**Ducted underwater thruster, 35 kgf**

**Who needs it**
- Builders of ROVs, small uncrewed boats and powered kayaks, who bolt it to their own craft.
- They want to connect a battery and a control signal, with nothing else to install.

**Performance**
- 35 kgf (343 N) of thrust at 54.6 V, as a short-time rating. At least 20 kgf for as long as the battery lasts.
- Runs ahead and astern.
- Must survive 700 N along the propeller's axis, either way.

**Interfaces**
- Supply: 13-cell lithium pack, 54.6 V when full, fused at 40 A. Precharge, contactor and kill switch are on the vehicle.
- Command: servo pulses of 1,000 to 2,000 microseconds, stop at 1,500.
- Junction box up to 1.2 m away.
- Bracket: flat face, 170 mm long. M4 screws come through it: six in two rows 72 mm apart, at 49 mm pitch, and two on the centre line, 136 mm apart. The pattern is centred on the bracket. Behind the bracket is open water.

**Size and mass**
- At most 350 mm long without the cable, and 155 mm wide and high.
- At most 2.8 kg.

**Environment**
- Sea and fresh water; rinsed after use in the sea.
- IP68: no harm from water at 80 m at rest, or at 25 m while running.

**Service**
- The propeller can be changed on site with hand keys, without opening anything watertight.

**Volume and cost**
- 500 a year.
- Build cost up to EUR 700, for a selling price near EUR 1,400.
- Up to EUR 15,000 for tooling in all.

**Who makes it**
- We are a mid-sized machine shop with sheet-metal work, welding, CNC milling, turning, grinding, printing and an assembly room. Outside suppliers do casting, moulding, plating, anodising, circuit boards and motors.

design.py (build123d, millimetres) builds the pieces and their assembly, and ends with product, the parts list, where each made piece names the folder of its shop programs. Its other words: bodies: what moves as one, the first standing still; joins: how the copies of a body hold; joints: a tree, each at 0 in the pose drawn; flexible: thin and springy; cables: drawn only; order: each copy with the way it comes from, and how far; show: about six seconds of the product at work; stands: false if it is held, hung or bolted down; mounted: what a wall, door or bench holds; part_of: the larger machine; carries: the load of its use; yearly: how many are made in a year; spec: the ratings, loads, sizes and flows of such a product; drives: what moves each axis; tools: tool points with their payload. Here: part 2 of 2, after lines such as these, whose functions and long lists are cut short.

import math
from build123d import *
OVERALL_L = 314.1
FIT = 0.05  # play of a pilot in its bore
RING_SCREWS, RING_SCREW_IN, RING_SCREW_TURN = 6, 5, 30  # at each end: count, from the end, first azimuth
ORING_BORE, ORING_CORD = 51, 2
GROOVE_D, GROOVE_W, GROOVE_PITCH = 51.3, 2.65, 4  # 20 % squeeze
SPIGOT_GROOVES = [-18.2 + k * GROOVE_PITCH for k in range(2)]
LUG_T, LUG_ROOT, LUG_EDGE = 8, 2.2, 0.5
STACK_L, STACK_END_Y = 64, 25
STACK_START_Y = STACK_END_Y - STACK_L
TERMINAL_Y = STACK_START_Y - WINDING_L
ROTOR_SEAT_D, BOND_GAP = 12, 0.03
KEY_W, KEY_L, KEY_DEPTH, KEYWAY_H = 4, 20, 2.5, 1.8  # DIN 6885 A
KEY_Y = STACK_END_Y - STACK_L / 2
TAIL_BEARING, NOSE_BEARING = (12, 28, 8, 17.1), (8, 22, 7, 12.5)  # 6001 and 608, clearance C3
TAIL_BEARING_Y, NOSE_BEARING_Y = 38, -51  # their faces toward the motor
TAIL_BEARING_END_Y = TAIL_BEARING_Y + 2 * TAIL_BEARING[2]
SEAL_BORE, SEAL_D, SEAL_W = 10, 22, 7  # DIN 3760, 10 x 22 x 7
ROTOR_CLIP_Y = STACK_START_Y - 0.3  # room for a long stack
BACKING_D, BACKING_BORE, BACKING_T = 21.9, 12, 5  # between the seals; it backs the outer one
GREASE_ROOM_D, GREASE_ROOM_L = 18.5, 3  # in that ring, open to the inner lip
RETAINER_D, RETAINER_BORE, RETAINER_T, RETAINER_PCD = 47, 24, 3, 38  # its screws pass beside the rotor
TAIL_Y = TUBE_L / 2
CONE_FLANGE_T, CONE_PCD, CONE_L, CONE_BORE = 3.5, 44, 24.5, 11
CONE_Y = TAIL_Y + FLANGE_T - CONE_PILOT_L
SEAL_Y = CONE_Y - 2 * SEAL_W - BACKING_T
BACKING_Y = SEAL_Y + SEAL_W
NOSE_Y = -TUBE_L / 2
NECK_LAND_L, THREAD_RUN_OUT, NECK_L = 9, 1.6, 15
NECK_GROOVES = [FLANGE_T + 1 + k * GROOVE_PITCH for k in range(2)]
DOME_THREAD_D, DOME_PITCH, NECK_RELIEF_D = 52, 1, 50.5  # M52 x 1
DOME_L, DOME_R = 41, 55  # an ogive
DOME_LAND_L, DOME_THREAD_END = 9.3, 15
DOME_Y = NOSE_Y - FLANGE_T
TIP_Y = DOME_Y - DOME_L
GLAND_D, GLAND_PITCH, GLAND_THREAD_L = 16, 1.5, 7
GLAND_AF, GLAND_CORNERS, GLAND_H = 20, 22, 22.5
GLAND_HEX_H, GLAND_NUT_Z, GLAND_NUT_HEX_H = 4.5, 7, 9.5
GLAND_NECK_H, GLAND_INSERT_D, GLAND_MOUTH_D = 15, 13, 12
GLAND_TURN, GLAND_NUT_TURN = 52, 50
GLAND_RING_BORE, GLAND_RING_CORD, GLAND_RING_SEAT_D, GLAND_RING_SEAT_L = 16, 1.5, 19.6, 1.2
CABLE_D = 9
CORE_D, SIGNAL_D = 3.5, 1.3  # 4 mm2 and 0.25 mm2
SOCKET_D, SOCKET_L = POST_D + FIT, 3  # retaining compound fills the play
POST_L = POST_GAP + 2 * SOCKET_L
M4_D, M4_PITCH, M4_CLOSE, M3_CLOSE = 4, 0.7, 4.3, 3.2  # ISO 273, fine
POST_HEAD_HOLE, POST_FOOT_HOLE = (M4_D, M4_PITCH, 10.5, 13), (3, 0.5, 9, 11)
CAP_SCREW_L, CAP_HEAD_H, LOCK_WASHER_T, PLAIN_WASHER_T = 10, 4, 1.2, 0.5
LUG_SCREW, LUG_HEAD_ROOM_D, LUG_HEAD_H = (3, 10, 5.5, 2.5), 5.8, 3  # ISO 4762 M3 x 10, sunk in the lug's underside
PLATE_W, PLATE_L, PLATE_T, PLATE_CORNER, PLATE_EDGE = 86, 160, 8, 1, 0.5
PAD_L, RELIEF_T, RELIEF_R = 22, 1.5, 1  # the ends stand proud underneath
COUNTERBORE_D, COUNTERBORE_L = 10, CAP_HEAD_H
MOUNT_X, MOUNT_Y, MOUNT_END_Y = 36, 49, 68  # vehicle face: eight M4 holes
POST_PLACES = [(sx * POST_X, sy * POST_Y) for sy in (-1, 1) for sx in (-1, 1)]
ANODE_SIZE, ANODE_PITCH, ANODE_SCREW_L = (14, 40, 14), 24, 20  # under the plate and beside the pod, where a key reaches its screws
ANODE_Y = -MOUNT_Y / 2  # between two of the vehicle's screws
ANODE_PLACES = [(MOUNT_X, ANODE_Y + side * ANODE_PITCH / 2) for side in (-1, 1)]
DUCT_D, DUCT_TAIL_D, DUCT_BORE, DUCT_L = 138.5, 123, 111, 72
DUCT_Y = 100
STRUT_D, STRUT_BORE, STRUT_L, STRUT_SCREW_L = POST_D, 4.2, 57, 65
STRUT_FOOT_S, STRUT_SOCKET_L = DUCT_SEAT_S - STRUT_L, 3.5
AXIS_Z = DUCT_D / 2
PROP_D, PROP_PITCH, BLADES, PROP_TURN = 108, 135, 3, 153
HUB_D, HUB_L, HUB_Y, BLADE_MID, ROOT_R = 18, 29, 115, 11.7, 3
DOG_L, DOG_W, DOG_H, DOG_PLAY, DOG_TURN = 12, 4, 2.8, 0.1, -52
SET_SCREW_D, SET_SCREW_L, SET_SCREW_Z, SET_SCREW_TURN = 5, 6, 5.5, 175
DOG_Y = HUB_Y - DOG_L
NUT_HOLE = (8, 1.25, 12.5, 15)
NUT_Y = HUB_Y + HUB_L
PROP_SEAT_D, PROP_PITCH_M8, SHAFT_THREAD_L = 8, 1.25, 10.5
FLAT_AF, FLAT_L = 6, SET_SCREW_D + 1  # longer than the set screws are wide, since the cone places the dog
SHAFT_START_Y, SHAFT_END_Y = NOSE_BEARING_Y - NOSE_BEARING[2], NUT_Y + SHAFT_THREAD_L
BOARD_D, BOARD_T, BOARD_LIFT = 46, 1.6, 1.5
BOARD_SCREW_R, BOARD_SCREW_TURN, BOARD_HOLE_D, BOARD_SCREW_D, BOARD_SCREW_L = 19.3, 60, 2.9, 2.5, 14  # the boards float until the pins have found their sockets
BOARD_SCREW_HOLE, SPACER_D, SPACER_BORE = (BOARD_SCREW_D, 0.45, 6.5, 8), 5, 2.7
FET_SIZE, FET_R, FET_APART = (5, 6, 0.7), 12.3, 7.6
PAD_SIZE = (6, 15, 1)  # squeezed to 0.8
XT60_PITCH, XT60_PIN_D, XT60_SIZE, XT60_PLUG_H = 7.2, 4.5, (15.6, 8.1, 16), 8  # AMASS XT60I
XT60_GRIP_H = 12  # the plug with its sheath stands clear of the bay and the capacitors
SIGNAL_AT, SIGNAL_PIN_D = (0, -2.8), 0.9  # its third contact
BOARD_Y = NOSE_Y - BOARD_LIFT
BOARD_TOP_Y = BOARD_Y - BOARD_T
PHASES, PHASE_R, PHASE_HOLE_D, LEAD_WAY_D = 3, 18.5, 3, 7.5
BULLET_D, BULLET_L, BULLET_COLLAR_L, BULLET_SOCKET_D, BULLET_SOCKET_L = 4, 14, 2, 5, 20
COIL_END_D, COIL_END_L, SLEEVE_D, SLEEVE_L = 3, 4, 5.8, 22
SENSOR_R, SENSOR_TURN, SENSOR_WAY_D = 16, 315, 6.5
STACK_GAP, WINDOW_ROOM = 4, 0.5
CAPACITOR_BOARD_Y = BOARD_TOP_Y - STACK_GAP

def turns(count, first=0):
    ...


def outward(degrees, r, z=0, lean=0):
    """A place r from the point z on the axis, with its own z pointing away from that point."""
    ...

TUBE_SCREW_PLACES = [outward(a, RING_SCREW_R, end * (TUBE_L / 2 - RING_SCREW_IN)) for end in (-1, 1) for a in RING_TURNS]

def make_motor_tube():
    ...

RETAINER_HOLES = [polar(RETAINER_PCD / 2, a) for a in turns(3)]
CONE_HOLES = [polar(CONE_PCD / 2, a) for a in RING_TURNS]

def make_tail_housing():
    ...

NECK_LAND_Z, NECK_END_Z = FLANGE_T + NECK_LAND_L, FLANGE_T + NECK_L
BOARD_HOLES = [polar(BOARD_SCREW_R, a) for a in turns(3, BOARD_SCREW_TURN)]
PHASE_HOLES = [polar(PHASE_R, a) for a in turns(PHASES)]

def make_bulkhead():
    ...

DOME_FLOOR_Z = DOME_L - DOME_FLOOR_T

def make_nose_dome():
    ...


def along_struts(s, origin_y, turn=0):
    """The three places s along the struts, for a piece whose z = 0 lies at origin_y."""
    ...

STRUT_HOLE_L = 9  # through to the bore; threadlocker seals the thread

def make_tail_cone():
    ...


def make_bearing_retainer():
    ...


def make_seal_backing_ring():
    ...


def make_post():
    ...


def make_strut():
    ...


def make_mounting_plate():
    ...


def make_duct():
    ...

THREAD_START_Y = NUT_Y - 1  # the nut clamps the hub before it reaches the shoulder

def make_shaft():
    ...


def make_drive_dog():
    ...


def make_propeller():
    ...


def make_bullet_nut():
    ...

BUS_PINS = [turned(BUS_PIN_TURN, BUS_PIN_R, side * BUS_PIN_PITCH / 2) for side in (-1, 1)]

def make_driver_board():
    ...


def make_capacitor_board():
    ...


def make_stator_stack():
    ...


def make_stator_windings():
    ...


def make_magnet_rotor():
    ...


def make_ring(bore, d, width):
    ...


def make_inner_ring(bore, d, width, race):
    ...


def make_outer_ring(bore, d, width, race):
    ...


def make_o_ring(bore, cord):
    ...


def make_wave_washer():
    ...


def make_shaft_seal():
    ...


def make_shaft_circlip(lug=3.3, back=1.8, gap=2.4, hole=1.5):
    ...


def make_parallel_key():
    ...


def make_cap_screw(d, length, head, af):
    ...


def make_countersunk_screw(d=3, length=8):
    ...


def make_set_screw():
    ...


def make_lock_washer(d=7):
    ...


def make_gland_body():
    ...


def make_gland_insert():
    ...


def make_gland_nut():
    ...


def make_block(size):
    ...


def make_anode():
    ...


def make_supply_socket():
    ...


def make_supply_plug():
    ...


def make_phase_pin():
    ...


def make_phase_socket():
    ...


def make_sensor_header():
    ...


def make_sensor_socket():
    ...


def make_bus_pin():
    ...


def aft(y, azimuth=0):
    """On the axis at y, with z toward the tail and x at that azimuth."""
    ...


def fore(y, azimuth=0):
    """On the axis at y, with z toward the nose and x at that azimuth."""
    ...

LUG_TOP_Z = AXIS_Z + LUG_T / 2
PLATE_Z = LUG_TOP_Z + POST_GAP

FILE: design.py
PLATE_SEAT_Z = PLATE_Z + PLATE_T - COUNTERBORE_L
STRUT_FEET = [aft(0) * place for place in along_struts(STRUT_FOOT_S, 0)]

if __name__ == "__main__":
    post, strut, o_ring, seal, circlip = make_post(), make_strut(), make_o_ring(ORING_BORE, ORING_CORD), make_shaft_seal(), make_shaft_circlip()
    m3_screw, m4_screw, set_screw = make_countersunk_screw(), make_cap_screw(M4_D, CAP_SCREW_L, 7, 3), make_set_screw()
    strut_screw, lug_screw, board_screw = make_cap_screw(M4_D, STRUT_SCREW_L, 7, 3), make_cap_screw(*LUG_SCREW), make_cap_screw(BOARD_SCREW_D, BOARD_SCREW_L, 4.5, 2)
    spacer, stack_spacer = make_ring(SPACER_BORE, SPACER_D, BOARD_LIFT), make_ring(SPACER_BORE, SPACER_D, STACK_GAP)
    lock_washer, plain_washer = make_lock_washer(), make_ring(M4_CLOSE, 8, PLAIN_WASHER_T)
    anode_screw = make_cap_screw(M4_D, ANODE_SCREW_L, 7, 3)
    tail_inner, tail_outer = make_inner_ring(*TAIL_BEARING), make_outer_ring(*TAIL_BEARING)
    mosfet, thermal_pad, bus_pin = make_block(FET_SIZE), make_block(PAD_SIZE), make_bus_pin()
    phase_pin, phase_socket, sleeve = make_phase_pin(), make_phase_socket(), make_ring(BULLET_SOCKET_D - FIT, SLEEVE_D, SLEEVE_L)
    tail_bearings = [aft(TAIL_BEARING_Y + k * TAIL_BEARING[2]) for k in range(2)]
    o_rings = [aft(TAIL_Y) * Pos(0, 0, z + GROOVE_W / 2) for z in SPIGOT_GROOVES] + [fore(NOSE_Y) * Pos(0, 0, z + GROOVE_W / 2) for z in SPIGOT_GROOVES + NECK_GROOVES]
    duct_seats = [place * Pos(0, 0, STRUT_L) for place in STRUT_FEET]
    bridges = [fore(NOSE_Y, a) * Pos(FET_R, 0, 0) for a in turns(PHASES)]
    assembly = Compound(children=[
        aft(0) * make_motor_tube(),  # Motor tube-1
        aft(TAIL_Y) * make_tail_housing(),  # Tail housing-1
        aft(CONE_Y) * make_tail_cone(),  # Tail cone-1
        fore(NOSE_Y) * make_bulkhead(),  # Bulkhead-1
        fore(DOME_Y) * make_nose_dome(),  # Nose dome-1
        fore(TAIL_BEARING_Y) * make_bearing_retainer(),  # Bearing retainer-1
        aft(BACKING_Y) * make_seal_backing_ring(),  # Seal backing ring-1
        aft(DUCT_Y) * make_duct(),  # Duct-1
        Pos(0, 0, PLATE_Z) * make_mounting_plate(),  # Mounting plate-1
        *[Pos(x, y, LUG_TOP_Z - SOCKET_L) * post for x, y in POST_PLACES],  # Post
        *[place * strut for place in STRUT_FEET],  # Strut
        aft(0, SET_SCREW_TURN) * make_shaft(),  # Shaft-1
        aft(DOG_Y, PROP_TURN - DOG_TURN) * make_drive_dog(),  # Drive dog-1
        aft(HUB_Y, PROP_TURN) * make_propeller(),  # Propeller-1
        aft(NUT_Y, 45) * make_bullet_nut(),  # Bullet nut-1
        fore(BOARD_Y) * make_driver_board(),  # Driver board-1
        fore(CAPACITOR_BOARD_Y) * make_capacitor_board(),  # Capacitor board-1
        fore(STACK_END_Y) * make_stator_stack(),  # Stator stack-1
        fore(STACK_END_Y) * make_stator_windings(),  # Stator windings-1
        aft(STACK_START_Y, SET_SCREW_TURN) * make_magnet_rotor(),  # Magnet rotor-1
        aft(0, SET_SCREW_TURN) * outward(0, ROTOR_SEAT_D / 2 - KEY_DEPTH, KEY_Y) * make_parallel_key(),  # Rotor key-1
        fore(ROTOR_CLIP_Y) * circlip,  # Rotor circlip-1
        *[place * tail_inner for place in tail_bearings],  # Tail bearing inner ring
        *[place * tail_outer for place in tail_bearings],  # Tail bearing outer ring
        aft(TAIL_BEARING_END_Y) * circlip,  # Bearing circlip-1
        fore(NOSE_BEARING_Y) * make_inner_ring(*NOSE_BEARING),  # Nose bearing inner ring-1
        fore(NOSE_BEARING_Y) * make_outer_ring(*NOSE_BEARING),  # Nose bearing outer ring-1
        fore(SHAFT_START_Y) * make_wave_washer(),  # Wave washer-1
        *[aft(y) * seal for y in (SEAL_Y, BACKING_Y + BACKING_T)],  # Shaft seal
        aft(BACKING_Y) * make_ring(SEAL_BORE + 2 * FIT, GREASE_ROOM_D, GREASE_ROOM_L),  # Seal grease-1
        *[place * o_ring for place in o_rings],  # Housing O-ring
        *[aft(0) * place * m3_screw for place in TUBE_SCREW_PLACES],  # Countersunk screw
        *[aft(CONE_Y) * Pos(x, y, CONE_FLANGE_T) * m3_screw for x, y in CONE_HOLES],  # Countersunk screw
        *[fore(TAIL_BEARING_Y) * Pos(x, y, RETAINER_T) * m3_screw for x, y in RETAINER_HOLES],  # Countersunk screw
        *[aft(DOG_Y, SET_SCREW_TURN) * outward(a, FLAT_AF / 2 + SET_SCREW_L, SET_SCREW_Z) * set_screw for a in turns(2)],  # Set screw
        *[place * plain_washer for place in duct_seats],  # Plain washer
        *[place * Pos(0, 0, PLAIN_WASHER_T) * lock_washer for place in duct_seats],  # Lock washer
        *[place * Pos(0, 0, PLAIN_WASHER_T + LOCK_WASHER_T) * strut_screw for place in duct_seats],  # Strut screw
        *[Pos(x, y, PLATE_SEAT_Z) * m4_screw for x, y in POST_PLACES],  # Cap screw
        *[Location((x, y, LUG_TOP_Z - LUG_T + LUG_HEAD_H), (180, 0, 0)) * lug_screw for x, y in POST_PLACES],  # Lug screw
        Pos(MOUNT_X, ANODE_Y, PLATE_Z + RELIEF_T) * make_anode(),  # Anode-1
        *[Location((x, y, PLATE_Z + RELIEF_T - ANODE_SIZE[2]), (180, 0, 0)) * anode_screw for x, y in ANODE_PLACES],  # Anode screw
        *[fore(TERMINAL_Y) * Pos(x, y) * phase_socket for x, y in PHASE_HOLES],  # Phase socket
        *[fore(TERMINAL_Y) * Pos(x, y) * sleeve for x, y in PHASE_HOLES],  # Lead sleeve
        *[fore(BOARD_Y) * Pos(x, y) * phase_pin for x, y in PHASE_HOLES],  # Phase pin
        fore(TERMINAL_Y, SENSOR_TURN) * Pos(SENSOR_R, 0) * make_sensor_socket(),  # Sensor socket-1
        fore(BOARD_Y, SENSOR_TURN) * Pos(SENSOR_R, 0) * make_sensor_header(),  # Sensor header-1
        *[place * thermal_pad for place in bridges],  # Thermal pad
        *[place * Pos(0, side * FET_APART / 2, BOARD_LIFT - FET_SIZE[2]) * mosfet for place in bridges for side in (-1, 1)],  # MOSFET
        *[fore(NOSE_Y) * Pos(x, y) * spacer for x, y in BOARD_HOLES],  # Board spacer
        *[fore(BOARD_TOP_Y) * Pos(x, y) * stack_spacer for x, y in BOARD_HOLES],  # Stack spacer
        *[fore(BOARD_TOP_Y) * Pos(x, y, STACK_GAP / 2) * bus_pin for x, y in BUS_PINS],  # Bus pin
        *[fore(CAPACITOR_BOARD_Y) * Pos(x, y, BOARD_T) * board_screw for x, y in BOARD_HOLES],  # Board screw
        fore(BOARD_TOP_Y) * make_supply_socket(),  # Supply socket-1
        fore(BOARD_TOP_Y - XT60_SIZE[2]) * make_supply_plug(),  # Supply plug-1
        fore(TIP_Y + GLAND_RING_SEAT_L / 2) * make_o_ring(GLAND_RING_BORE, GLAND_RING_CORD),  # Gland O-ring-1
        fore(TIP_Y, GLAND_TURN) * make_gland_body(),  # Gland body-1
        fore(TIP_Y) * make_gland_insert(),  # Gland insert-1
        fore(TIP_Y, GLAND_NUT_TURN) * make_gland_nut(),  # Gland nut-1
    ])


def copies(name, first, last=None):
    return [f"{name}-{k}" for k in range(first, (last or first) + 1)]


def made(name, material, finish, **more):
    return {"folder": name.lower().replace(" ", "_"), "material": material, "finish": finish, **more}


def thread(male, d, pitch, z0, z1):
    return {"male": male, "d": d, "pitch": pitch, "from": [0, 0, z0], "to": [0, 0, z1]}


def tapped(places, d, pitch, depth):
    return [{"male": False, "d": d, "pitch": pitch, "from": list(p.position), "to": list((p * Pos(0, 0, -depth)).position)} for p in places]


def put(names, way, travel):
    return {"put": names, "from": list(way), "travel": travel}


def screwed(names, places, travel=15):
    """One step for each copy, along its own z."""
    return [put([name], Plane(place).z_dir, travel) for name, place in zip(names, places)]


def on_board(x, y, height):
    """A point of the pod above the driver board."""
    return [x, BOARD_TOP_Y - height, AXIS_Z + y]


ALUMINIUM, BLACK, STAINLESS = "aluminium 6061-T6", "#1d1e21 anodised", "stainless steel 316"
A4 = {"material": STAINLESS, "finish": "stainless steel"}
MOTOR = "frameless brushless motor 54 x 64, bore 12, 54.6 V, 2.8 N m, 4.5 N m peak, 3700 rpm, potted and keyed, with PTC thermistors 130 C"
TAIL_BALLS, NOSE_BALLS = "ball bearing 6001-2Z C3, 12 x 28 x 8", "ball bearing 608-2Z C3, 8 x 22 x 7"
GLAND = "brass cable gland M16 x 1.5, cable 6 to 10 mm, IP68, 10 bar"
FORE, AFT, ABOVE, BELOW = (0, -1, 0), (0, 1, 0), (0, 0, 1), (0, 0, -1)
THRUST = 343
JACKET_END = TIP_Y + GLAND_THREAD_L
LOCKED = {"Bulkhead-1": [*copies("Countersunk screw", 1, 6), *copies("Board screw", 1, 3), "Nose dome-1"],
          "Tail housing-1": copies("Countersunk screw", 7, 21), "Tail cone-1": copies("Strut screw", 1, 3), "Drive dog-1": copies("Set screw", 1, 2),
          "Shaft-1": ["Bullet nut-1"], "Nose dome-1": ["Gland body-1"], "Mounting plate-1": copies("Anode screw", 1, 2), **{f"Post-{k}": [f"Cap screw-{k}", f"Lug screw-{k}"] for k in range(1, 5)}}
SOCKETED = {"Bulkhead-1": copies("Post", 1, 2), "Tail housing-1": copies("Post", 3, 4), "Mounting plate-1": copies("Post", 1, 4), "Tail cone-1": copies("Strut", 1, 3)}
RING_PLACES = [aft(0) * place for place in TUBE_SCREW_PLACES]

product = {
    "name": "Ducted underwater thruster, 35 kgf, 54.6 V",
    "yearly": 500,
    "pieces": {
        "Motor tube": made("Motor tube", ALUMINIUM, BLACK),
        "Tail housing": made("Tail housing", ALUMINIUM, BLACK),
        "Tail cone": made("Tail cone", ALUMINIUM, BLACK, threads=tapped(along_struts(STRUT_FOOT_S, CONE_Y), M4_D, M4_PITCH, STRUT_HOLE_L - 1)),
        "Bulkhead": made("Bulkhead", ALUMINIUM, BLACK, threads=[thread(True, DOME_THREAD_D, DOME_PITCH, NECK_END_Z, NECK_LAND_Z + THREAD_RUN_OUT)]),
        "Nose dome": made("Nose dome", ALUMINIUM, BLACK, threads=[thread(False, DOME_THREAD_D, DOME_PITCH, DOME_LAND_L, DOME_THREAD_END),
                                                                  thread(False, GLAND_D, GLAND_PITCH, DOME_L - GLAND_RING_SEAT_L, DOME_FLOOR_Z)]),
        "Bearing retainer": made("Bearing retainer", ALUMINIUM, "aluminium"),
        "Seal backing ring": made("Seal backing ring", ALUMINIUM, "aluminium"),
        "Duct": made("Duct", "PA6", "#3a3e44 plastic"),
        "Mounting plate": made("Mounting plate", ALUMINIUM, BLACK),
        "Post": made("Post", STAINLESS, "stainless steel", threads=[thread(False, *POST_FOOT_HOLE[:2], 0, POST_FOOT_HOLE[2]),
                                                                    thread(False, M4_D, M4_PITCH, POST_L, POST_L - POST_HEAD_HOLE[2])]),
        "Strut": made("Strut", STAINLESS, "stainless steel"),
        "Shaft": made("Shaft", STAINLESS, "stainless steel", threads=[thread(True, PROP_SEAT_D, PROP_PITCH_M8, THREAD_START_Y, SHAFT_END_Y)]),
        "Drive dog": made("Drive dog", STAINLESS, "stainless steel"),
        "Propeller": made("Propeller", STAINLESS, "stainless steel"),
        "Bullet nut": made("Bullet nut", STAINLESS, "stainless steel", threads=[thread(False, PROP_SEAT_D, PROP_PITCH_M8, 0, NUT_HOLE[2])]),
        "Driver board": made("Driver board", "FR4", "green"),
        "Capacitor board": made("Capacitor board", "FR4", "green"),
        "Stator stack": {"bought": MOTOR, "material": "laminated silicon steel", "finish": "steel", "grams": 520},
        "Stator windings": {"bought": MOTOR, "material": "copper, potted", "finish": "copper", "grams": 230},
        "Magnet rotor": {"bought": MOTOR, "material": "steel core with neodymium magnets", "finish": "nickel", "grams": 275},
        "Rotor key": {"bought": "parallel key DIN6885 A 4 x 4 x 20, steel C45", "material": "steel C45", "finish": "bright steel", "grams": 2.4},
        "Rotor circlip": {"bought": "shaft circlip DIN 471 12 x 1, groove 11.5 x 1.1", "material": "spring steel", "finish": "blackened steel", "grams": 0.5, "flexible": True},
        "Bearing circlip": {"bought": "shaft circlip DIN 471 12 x 1, groove 11.5 x 1.1", "material": "spring steel", "finish": "blackened steel", "grams": 0.5, "flexible": True},
        "Tail bearing inner ring": {"bought": TAIL_BALLS, "material": "bearing steel 100Cr6", "finish": "bright steel", "grams": 6},
        "Tail bearing outer ring": {"bought": TAIL_BALLS, "material": "bearing steel 100Cr6", "finish": "bright steel", "grams": 16},
        "Nose bearing inner ring": {"bought": NOSE_BALLS, "material": "bearing steel 100Cr6", "finish": "bright steel", "grams": 3.5},
        "Nose bearing outer ring": {"bought": NOSE_BALLS, "material": "bearing steel 100Cr6", "finish": "bright steel", "grams": 8.5},
        "Wave washer": {"bought": "wave spring washer for bearing 608, 21.8 x 16.4 x 0.25, free height 2.5, 30 N", "material": "spring steel", "finish": "bright steel", "grams": 0.3, "flexible": True},
        "Shaft seal": {"bought": "rotary shaft seal 10 x 22 x 7, pressure type, 10 bar, FKM, stainless spring", "material": "rubber FKM", "finish": "black rubber", "grams": 4.6},
        "Seal grease": {"bought": "waterproof marine grease, calcium sulphonate, NLGI 2, 1 ml", "material": "grease", "finish": "#b8862b plastic", "grams": 1},
        "Housing O-ring": {"bought": "ORING 51x2", "material": "rubber NBR"},
        "Gland O-ring": {"bought": "ORING 16x1.5", "material": "rubber NBR"},
        "Countersunk screw": {"bought": "ISO10642 M3x8", **A4},
        "Cap screw": {"bought": "ISO4762 M4x10", **A4},
        "Strut screw": {"bought": "ISO4762 M4x65", **A4},
        "Lug screw": {"bought": "ISO4762 M3x10", **A4},
        # Threads, screw seats and the plate's face under the anode are masked in anodising, which links the wet aluminium to it
        "Anode": {"bought": "anode block 40 x 14 x 14, aluminium-zinc-indium alloy, two 4.3 mm holes at 24 mm pitch", "material": "aluminium", "finish": "aluminium", "grams": 20},
        "Anode screw": {"bought": "ISO4762 M4x20", **A4},
        "Set screw": {"bought": "ISO4026 M5x6", **A4},
        "Board screw": {"bought": "ISO4762 M2.5x14", **A4},
        "Lock washer": {"bought": "spring lock washer M4, DIN 7980, square section, 4.1 x 7 x 1.2, A4", "grams": 0.2, **A4},
        "Plain washer": {"bought": "plain washer M4, ISO 7092, 4.3 x 8 x 0.5, A4", "grams": 0.15, **A4},
        "Board spacer": {"bought": "round spacer M2.5 x 1.5, bore 2.7, outside 5, aluminium", "material": "aluminium", "finish": "aluminium", "grams": 0.1},
        "Stack spacer": {"bought": "round spacer M2.5 x 4, bore 2.7, outside 5, aluminium", "material": "aluminium", "finish": "aluminium", "grams": 0.15},
        "Thermal pad": {"bought": "thermal pad 15 x 6 x 1, soft insulating silicone, 6 W/mK", "material": "silicone", "finish": "light blue rubber", "grams": 0.3},
        "Lead sleeve": {"bought": "heat-shrink tube 6.4, cut to 22", "material": "polyolefin", "finish": "black rubber", "grams": 0.2},
        "MOSFET": {"bought": "MOSFET BSC040N10NS5SC, 100 V, 4 mOhm, SuperSO8 cooled on both sides", "material": "epoxy and copper", "finish": "black plastic", "grams": 0.1},
        "Supply socket": {"bought": "XT60I connector with signal contact, male, for boards, 30 A, 60 A peak", "material": "nylon and brass", "finish": "yellow plastic", "grams": 3.5},
        "Supply plug": {"bought": "XT60I connector with signal contact, female, with sheath, for cable, 30 A, 60 A peak", "material": "nylon and brass", "finish": "yellow plastic", "grams": 3.5},
        "Phase pin": {"bought": "bullet connector 4 mm, male, sprung, for boards, 60 A", "material": "brass", "finish": "gold", "grams": 1.6},
        "Phase socket": {"bought": "bullet connector 4 mm, female, 5 x 20, 60 A", "material": "brass", "finish": "gold", "grams": 1.4},
        "Sensor header": {"bought": "pin header 1x2, 2.54 mm pitch, straight, long pins", "material": "nylon and brass", "finish": "black plastic", "grams": 0.2},
        "Sensor socket": {"bought": "pin header, female 1x2, 2.54 mm pitch, 8.5 mm high", "material": "nylon and brass", "finish": "black plastic", "grams": 0.2},
        "Bus pin": {"bought": "solder pin 2 x 8, tinned copper", "material": "copper", "finish": "tin", "grams": 0.2},
        "Gland body": {"bought": GLAND, "material": "brass", "finish": "nickel-plated", "grams": 18,
                       "threads": [thread(True, GLAND_D, GLAND_PITCH, 0, -GLAND_THREAD_L), thread(True, GLAND_D, GLAND_PITCH, GLAND_HEX_H, GLAND_NECK_H)]},
        "Gland insert": {"bought": GLAND, "material": "rubber NBR", "finish": "black rubber", "grams": 1.2},
        "Gland nut": {"bought": GLAND, "material": "brass", "finish": "nickel-plated", "grams": 16, "threads": [thread(False, GLAND_D, GLAND_PITCH, GLAND_NUT_Z, GLAND_NECK_H + 1)]},
    },
    "bodies": {
        "pod": ["Motor tube-1"],
        "rotor": ["Shaft-1", "Magnet rotor-1", "Rotor key-1", "Rotor circlip-1", "Bearing circlip-1", *copies("Tail bearing inner ring", 1, 2),
                  "Nose bearing inner ring-1", "Drive dog-1", *copies("Set screw", 1, 2), "Propeller-1", "Bullet nut-1"],
    },
    "joins": [
        ["Stator stack-1", "Motor tube-1", "glue"], ["Magnet rotor-1", "Shaft-1", "glue"],
        *[[ring, "Shaft-1", "press"] for ring in (*copies("Tail bearing inner ring", 1, 2), "Nose bearing inner ring-1")],
        *[[name, "Tail housing-1", "press"] for name in copies("Shaft seal", 1, 2)],
        *[[name, "Duct-1", "press"] for name in copies("Strut", 1, 3)],
        *[[name, "Stator windings-1", "solder"] for name in (*copies("Phase socket", 1, 3), "Sensor socket-1")],
        *[[f"Lead sleeve-{k}", f"Phase socket-{k}", "press"] for k in (1, 2, 3)],  # shrunk on
        *[[name, "Driver board-1", "solder"] for name in (*copies("MOSFET", 1, 6), *copies("Phase pin", 1, 3), *copies("Bus pin", 1, 2), "Supply socket-1", "Sensor header-1")],
        *[[name, "Capacitor board-1", "solder"] for name in copies("Bus pin", 1, 2)],
        *[[name, "Driver board-1", "glue"] for name in (*copies("Board spacer", 1, 3), *copies("Stack spacer", 1, 3))],
        *[[name, "Bulkhead-1", "glue"] for name in copies("Thermal pad", 1, 3)],  # they cling by their own tack
        # Plugs are held by their sprung contacts
        ["Supply plug-1", "Supply socket-1", "press"], ["Sensor header-1", "Sensor socket-1", "press"], *[[f"Phase pin-{k}", f"Phase socket-{k}", "press"] for k in (1, 2, 3)],
        # Threadlocker, which also keeps the sea out of the threads: low strength on the dome, high on the gland's body, medium on the rest
        *[[name, host, "glue"] for host, names in LOCKED.items() for name in names],
        # Retaining compound in the sockets. The M4 screws are tightened to 1.5 N m, the lugs' M3 screws to 1.2 N m.
        *[[name, host, "glue"] for host, names in SOCKETED.items() for name in names],
    ],
    "joints": [{"name": "propeller", "type": "hinge", "on": "pod", "moves": "rotor", "at": [0, HUB_Y, AXIS_Z], "axis": list(FORE)}],
    # Full thrust is a short-time rating: about 4 N m and 35 A at 3700 rpm, for 60 s or until the windings' thermistors trip.
    # The driver then falls back to the lasting 2.8 N m, which gives 24 kgf on 20 A.
    "drives": [{"joint": "propeller", "by": ["Stator stack-1", "Magnet rotor-1"], "rated": 2.8, "peak": 4.5, "speed": 3700 * 6, "brake": False}],
    "tools": [{"on": "Propeller-1", "at": [0, HUB_Y + BLADE_MID, AXIS_Z], "payload_kg": 35}],  # the thrust, which acts along the shaft
    # Rails: 54.6 V, 40 A from the vehicle's fused 13-cell pack, by two 4 mm2 cores and the XT60I to the driver's bridge;
    #   12 V, 0.1 A from its step-down converter, for the gate drivers; 3.3 V, 30 mA from its regulator, for controller and sensors.
    # Bus: 600 uF for 15 A of ripple and a 5 kW suppressor on the capacitor board, by the two bus pins. All parts on it bear 100 V.
    # Motor: three half bridges of 100 V MOSFETs, by three 4 mm bullets through the bulkhead. No brake, encoder or fan.
    # Sensors: a PTC thermistor in each phase's coils, in series, by the two-pole header to the controller;
    #   on the board, current shunts, a thermistor, and bus and back-EMF dividers.
    # Command and stop: servo pulses by the signal core, against the minus core; the vehicle's kill switch cuts the supply.
    #   The controller stops braking above 60 V.
    # The cable runs on for 1.5 m to the vehicle, and its cores begin where the jacket ends
    "cables": [
        {"d": CABLE_D, "finish": "black plastic", "through": [["pod", [0, JACKET_END, AXIS_Z], FORE], ["pod", [0, TIP_Y - GLAND_H, AXIS_Z], FORE],
                                                                ["pod", [10, -181, AXIS_Z], [0.24, -1, 0]], ["pod", [22, -240, AXIS_Z], [0.17, -1, 0]]]},
        *[{"d": CORE_D, "finish": f"{colour} rubber", "through": [["pod", on_board(side * XT60_PITCH / 2, 0, XT60_SIZE[2] + XT60_GRIP_H), FORE],
                                                                  ["pod", [side * 1.8, JACKET_END, AXIS_Z], FORE]]} for side, colour in ((1, "red"), (-1, "black"))],
        {"d": SIGNAL_D, "finish": "white plastic", "through": [["pod", on_board(*SIGNAL_AT, XT60_SIZE[2] + XT60_GRIP_H), FORE],
                                                                 ["pod", [SIGNAL_AT[0], JACKET_END, AXIS_Z + SIGNAL_AT[1]], FORE]]},
    ],
    "order": [
        {"group": "rotor", "steps": [
            {"put": ["Shaft-1"]},
            put(["Bearing retainer-1"], AFT, 125),
            *[put([f"Tail bearing inner ring-{k}", f"Tail bearing outer ring-{k}"], AFT, 120) for k in (1, 2)],
            put(["Bearing circlip-1"], AFT, 105),
            *screwed(["Rotor key-1"], [aft(0, SET_SCREW_TURN) * outward(0, 0)]),
            put(["Magnet rotor-1"], FORE, 90), put(["Rotor circlip-1"], FORE, 25),
            put(["Nose bearing inner ring-1", "Nose bearing outer ring-1"], FORE, 10)]},
        # The ring is packed with grease, and so are the hollows of both seals.
        {"group": "grease ring", "steps": [{"put": ["Seal backing ring-1"]}, put(["Seal grease-1"], FORE, 5)]},
        {"group": "tail", "steps": [
            {"put": ["Tail housing-1"]},
            put(["@rotor"], FORE, 120), put(copies("Countersunk screw", 19, 21), FORE, 12),
            put(["Shaft seal-1"], AFT, 100), put(["@grease ring"], AFT, 100), put(["Shaft seal-2"], AFT, 100),
            put(["Tail cone-1"], AFT, 85), put(copies("Countersunk screw", 13, 18), AFT, 12),
            put(["Housing O-ring-2"], FORE, 120), put(["Housing O-ring-1"], FORE, 120)]},
        {"group": "stator", "steps": [
            {"put": ["Stator stack-1", "Stator windings-1"]},
            put([*copies("Phase socket", 1, 3), "Sensor socket-1"], FORE, 10), put(copies("Lead sleeve", 1, 3), FORE, 25)]},
        {"group": "driver", "steps": [
            {"put": ["Driver board-1"]},
            put(copies("MOSFET", 1, 6), AFT, 5), put([*copies("Phase pin", 1, 3), "Sensor header-1"], AFT, 5), put(copies("Board spacer", 1, 3), AFT, 5),
            put(["Supply socket-1", *copies("Bus pin", 1, 2), *copies("Stack spacer", 1, 3)], FORE, 10), put(["Capacitor board-1"], FORE, 20)]},
        {"group": "bulkhead", "steps": [
            {"put": ["Bulkhead-1"]},
            put(["Housing O-ring-4"], AFT, 12), put(["Housing O-ring-3"], AFT, 12), put(["Housing O-ring-5"], FORE, 20), put(["Housing O-ring-6"], FORE, 20),
            put(["Wave washer-1"], AFT, 12)]},
        {"group": "dome", "steps": [{"put": ["Nose dome-1"]}, put(["Gland O-ring-1"], FORE, 5), put(["Gland body-1"], FORE, 10)]},
        {"put": ["Motor tube-1"]},
        put(["@stator"], FORE, 110),
        put(["@tail"], AFT, 135),
        *screwed(copies("Countersunk screw", 7, 12), RING_PLACES[RING_SCREWS:]),
        put(["@bulkhead"], FORE, 25),
        *screwed(copies("Countersunk screw", 1, 6), RING_PLACES),
        put(copies("Thermal pad", 1, 3), FORE, 30),
        put(["@driver"], FORE, 45), put(copies("Board screw", 1, 3), FORE, 30),
        put(["Supply plug-1"], FORE, 25),
        # The dome is screwed home by the gland's hexagon, round a cable that lies loose in it and is held still.
        # Insert and nut wait on the cable, and are tightened last against a second spanner on that hexagon.
        put(["@dome"], FORE, 30), put(["Gland insert-1"], FORE, 15), put(["Gland nut-1"], FORE, 20),
        put(["Drive dog-1"], AFT, 55), put(["Propeller-1"], AFT, 45), put(["Bullet nut-1"], AFT, 15),
        *screwed(copies("Set screw", 1, 2), [aft(0, SET_SCREW_TURN) * outward(a, 0) for a in turns(2)], 8),
        put(["Duct-1"], AFT, 75), *screwed(copies("Strut", 1, 3), STRUT_FEET, 65),
        *screwed(copies("Plain washer", 1, 3), STRUT_FEET), *screwed(copies("Lock washer", 1, 3), STRUT_FEET), *screwed(copies("Strut screw", 1, 3), STRUT_FEET, 70),
        put(copies("Post", 1, 4), ABOVE, 10), put(["Mounting plate-1"], ABOVE, 20),
        put(copies("Lug screw", 1, 4), BELOW, 20), put(copies("Cap screw", 1, 4), ABOVE, 20),
        put(["Anode-1"], BELOW, 15), put(copies("Anode screw", 1, 2), BELOW, 25),
    ],
    "show": [{"move": {"propeller": 360}, "seconds": 1.2}, {"move": {"propeller": 2160}, "seconds": 2.8, "steady": True}, {"move": {"propeller": 1080}, "seconds": 2}],
    "stands": False,
    "mounted": ["Mounting plate-1"],
    "part_of": "underwater vehicle or small boat",
    "carries": [{"on": ["Propeller-1"], "newtons": THRUST, "way": list(FORE)}],
    "spec": {
        "size": [DUCT_D, OVERALL_L, DUCT_D], "grams": 2620, "volts": 54.6, "watts": 1900, "ip": 68,
        "loads": [{"on": "Propeller-1", "newtons": 700, "way": list(way), "at": [0, HUB_Y + BLADE_MID, AXIS_Z]} for way in (FORE, AFT)]
        + [{"on": "Duct-1", "newtons": THRUST / 2, "way": list(FORE)}, {"joint": "propeller", "newton_metres": 4.5}],
    },
}
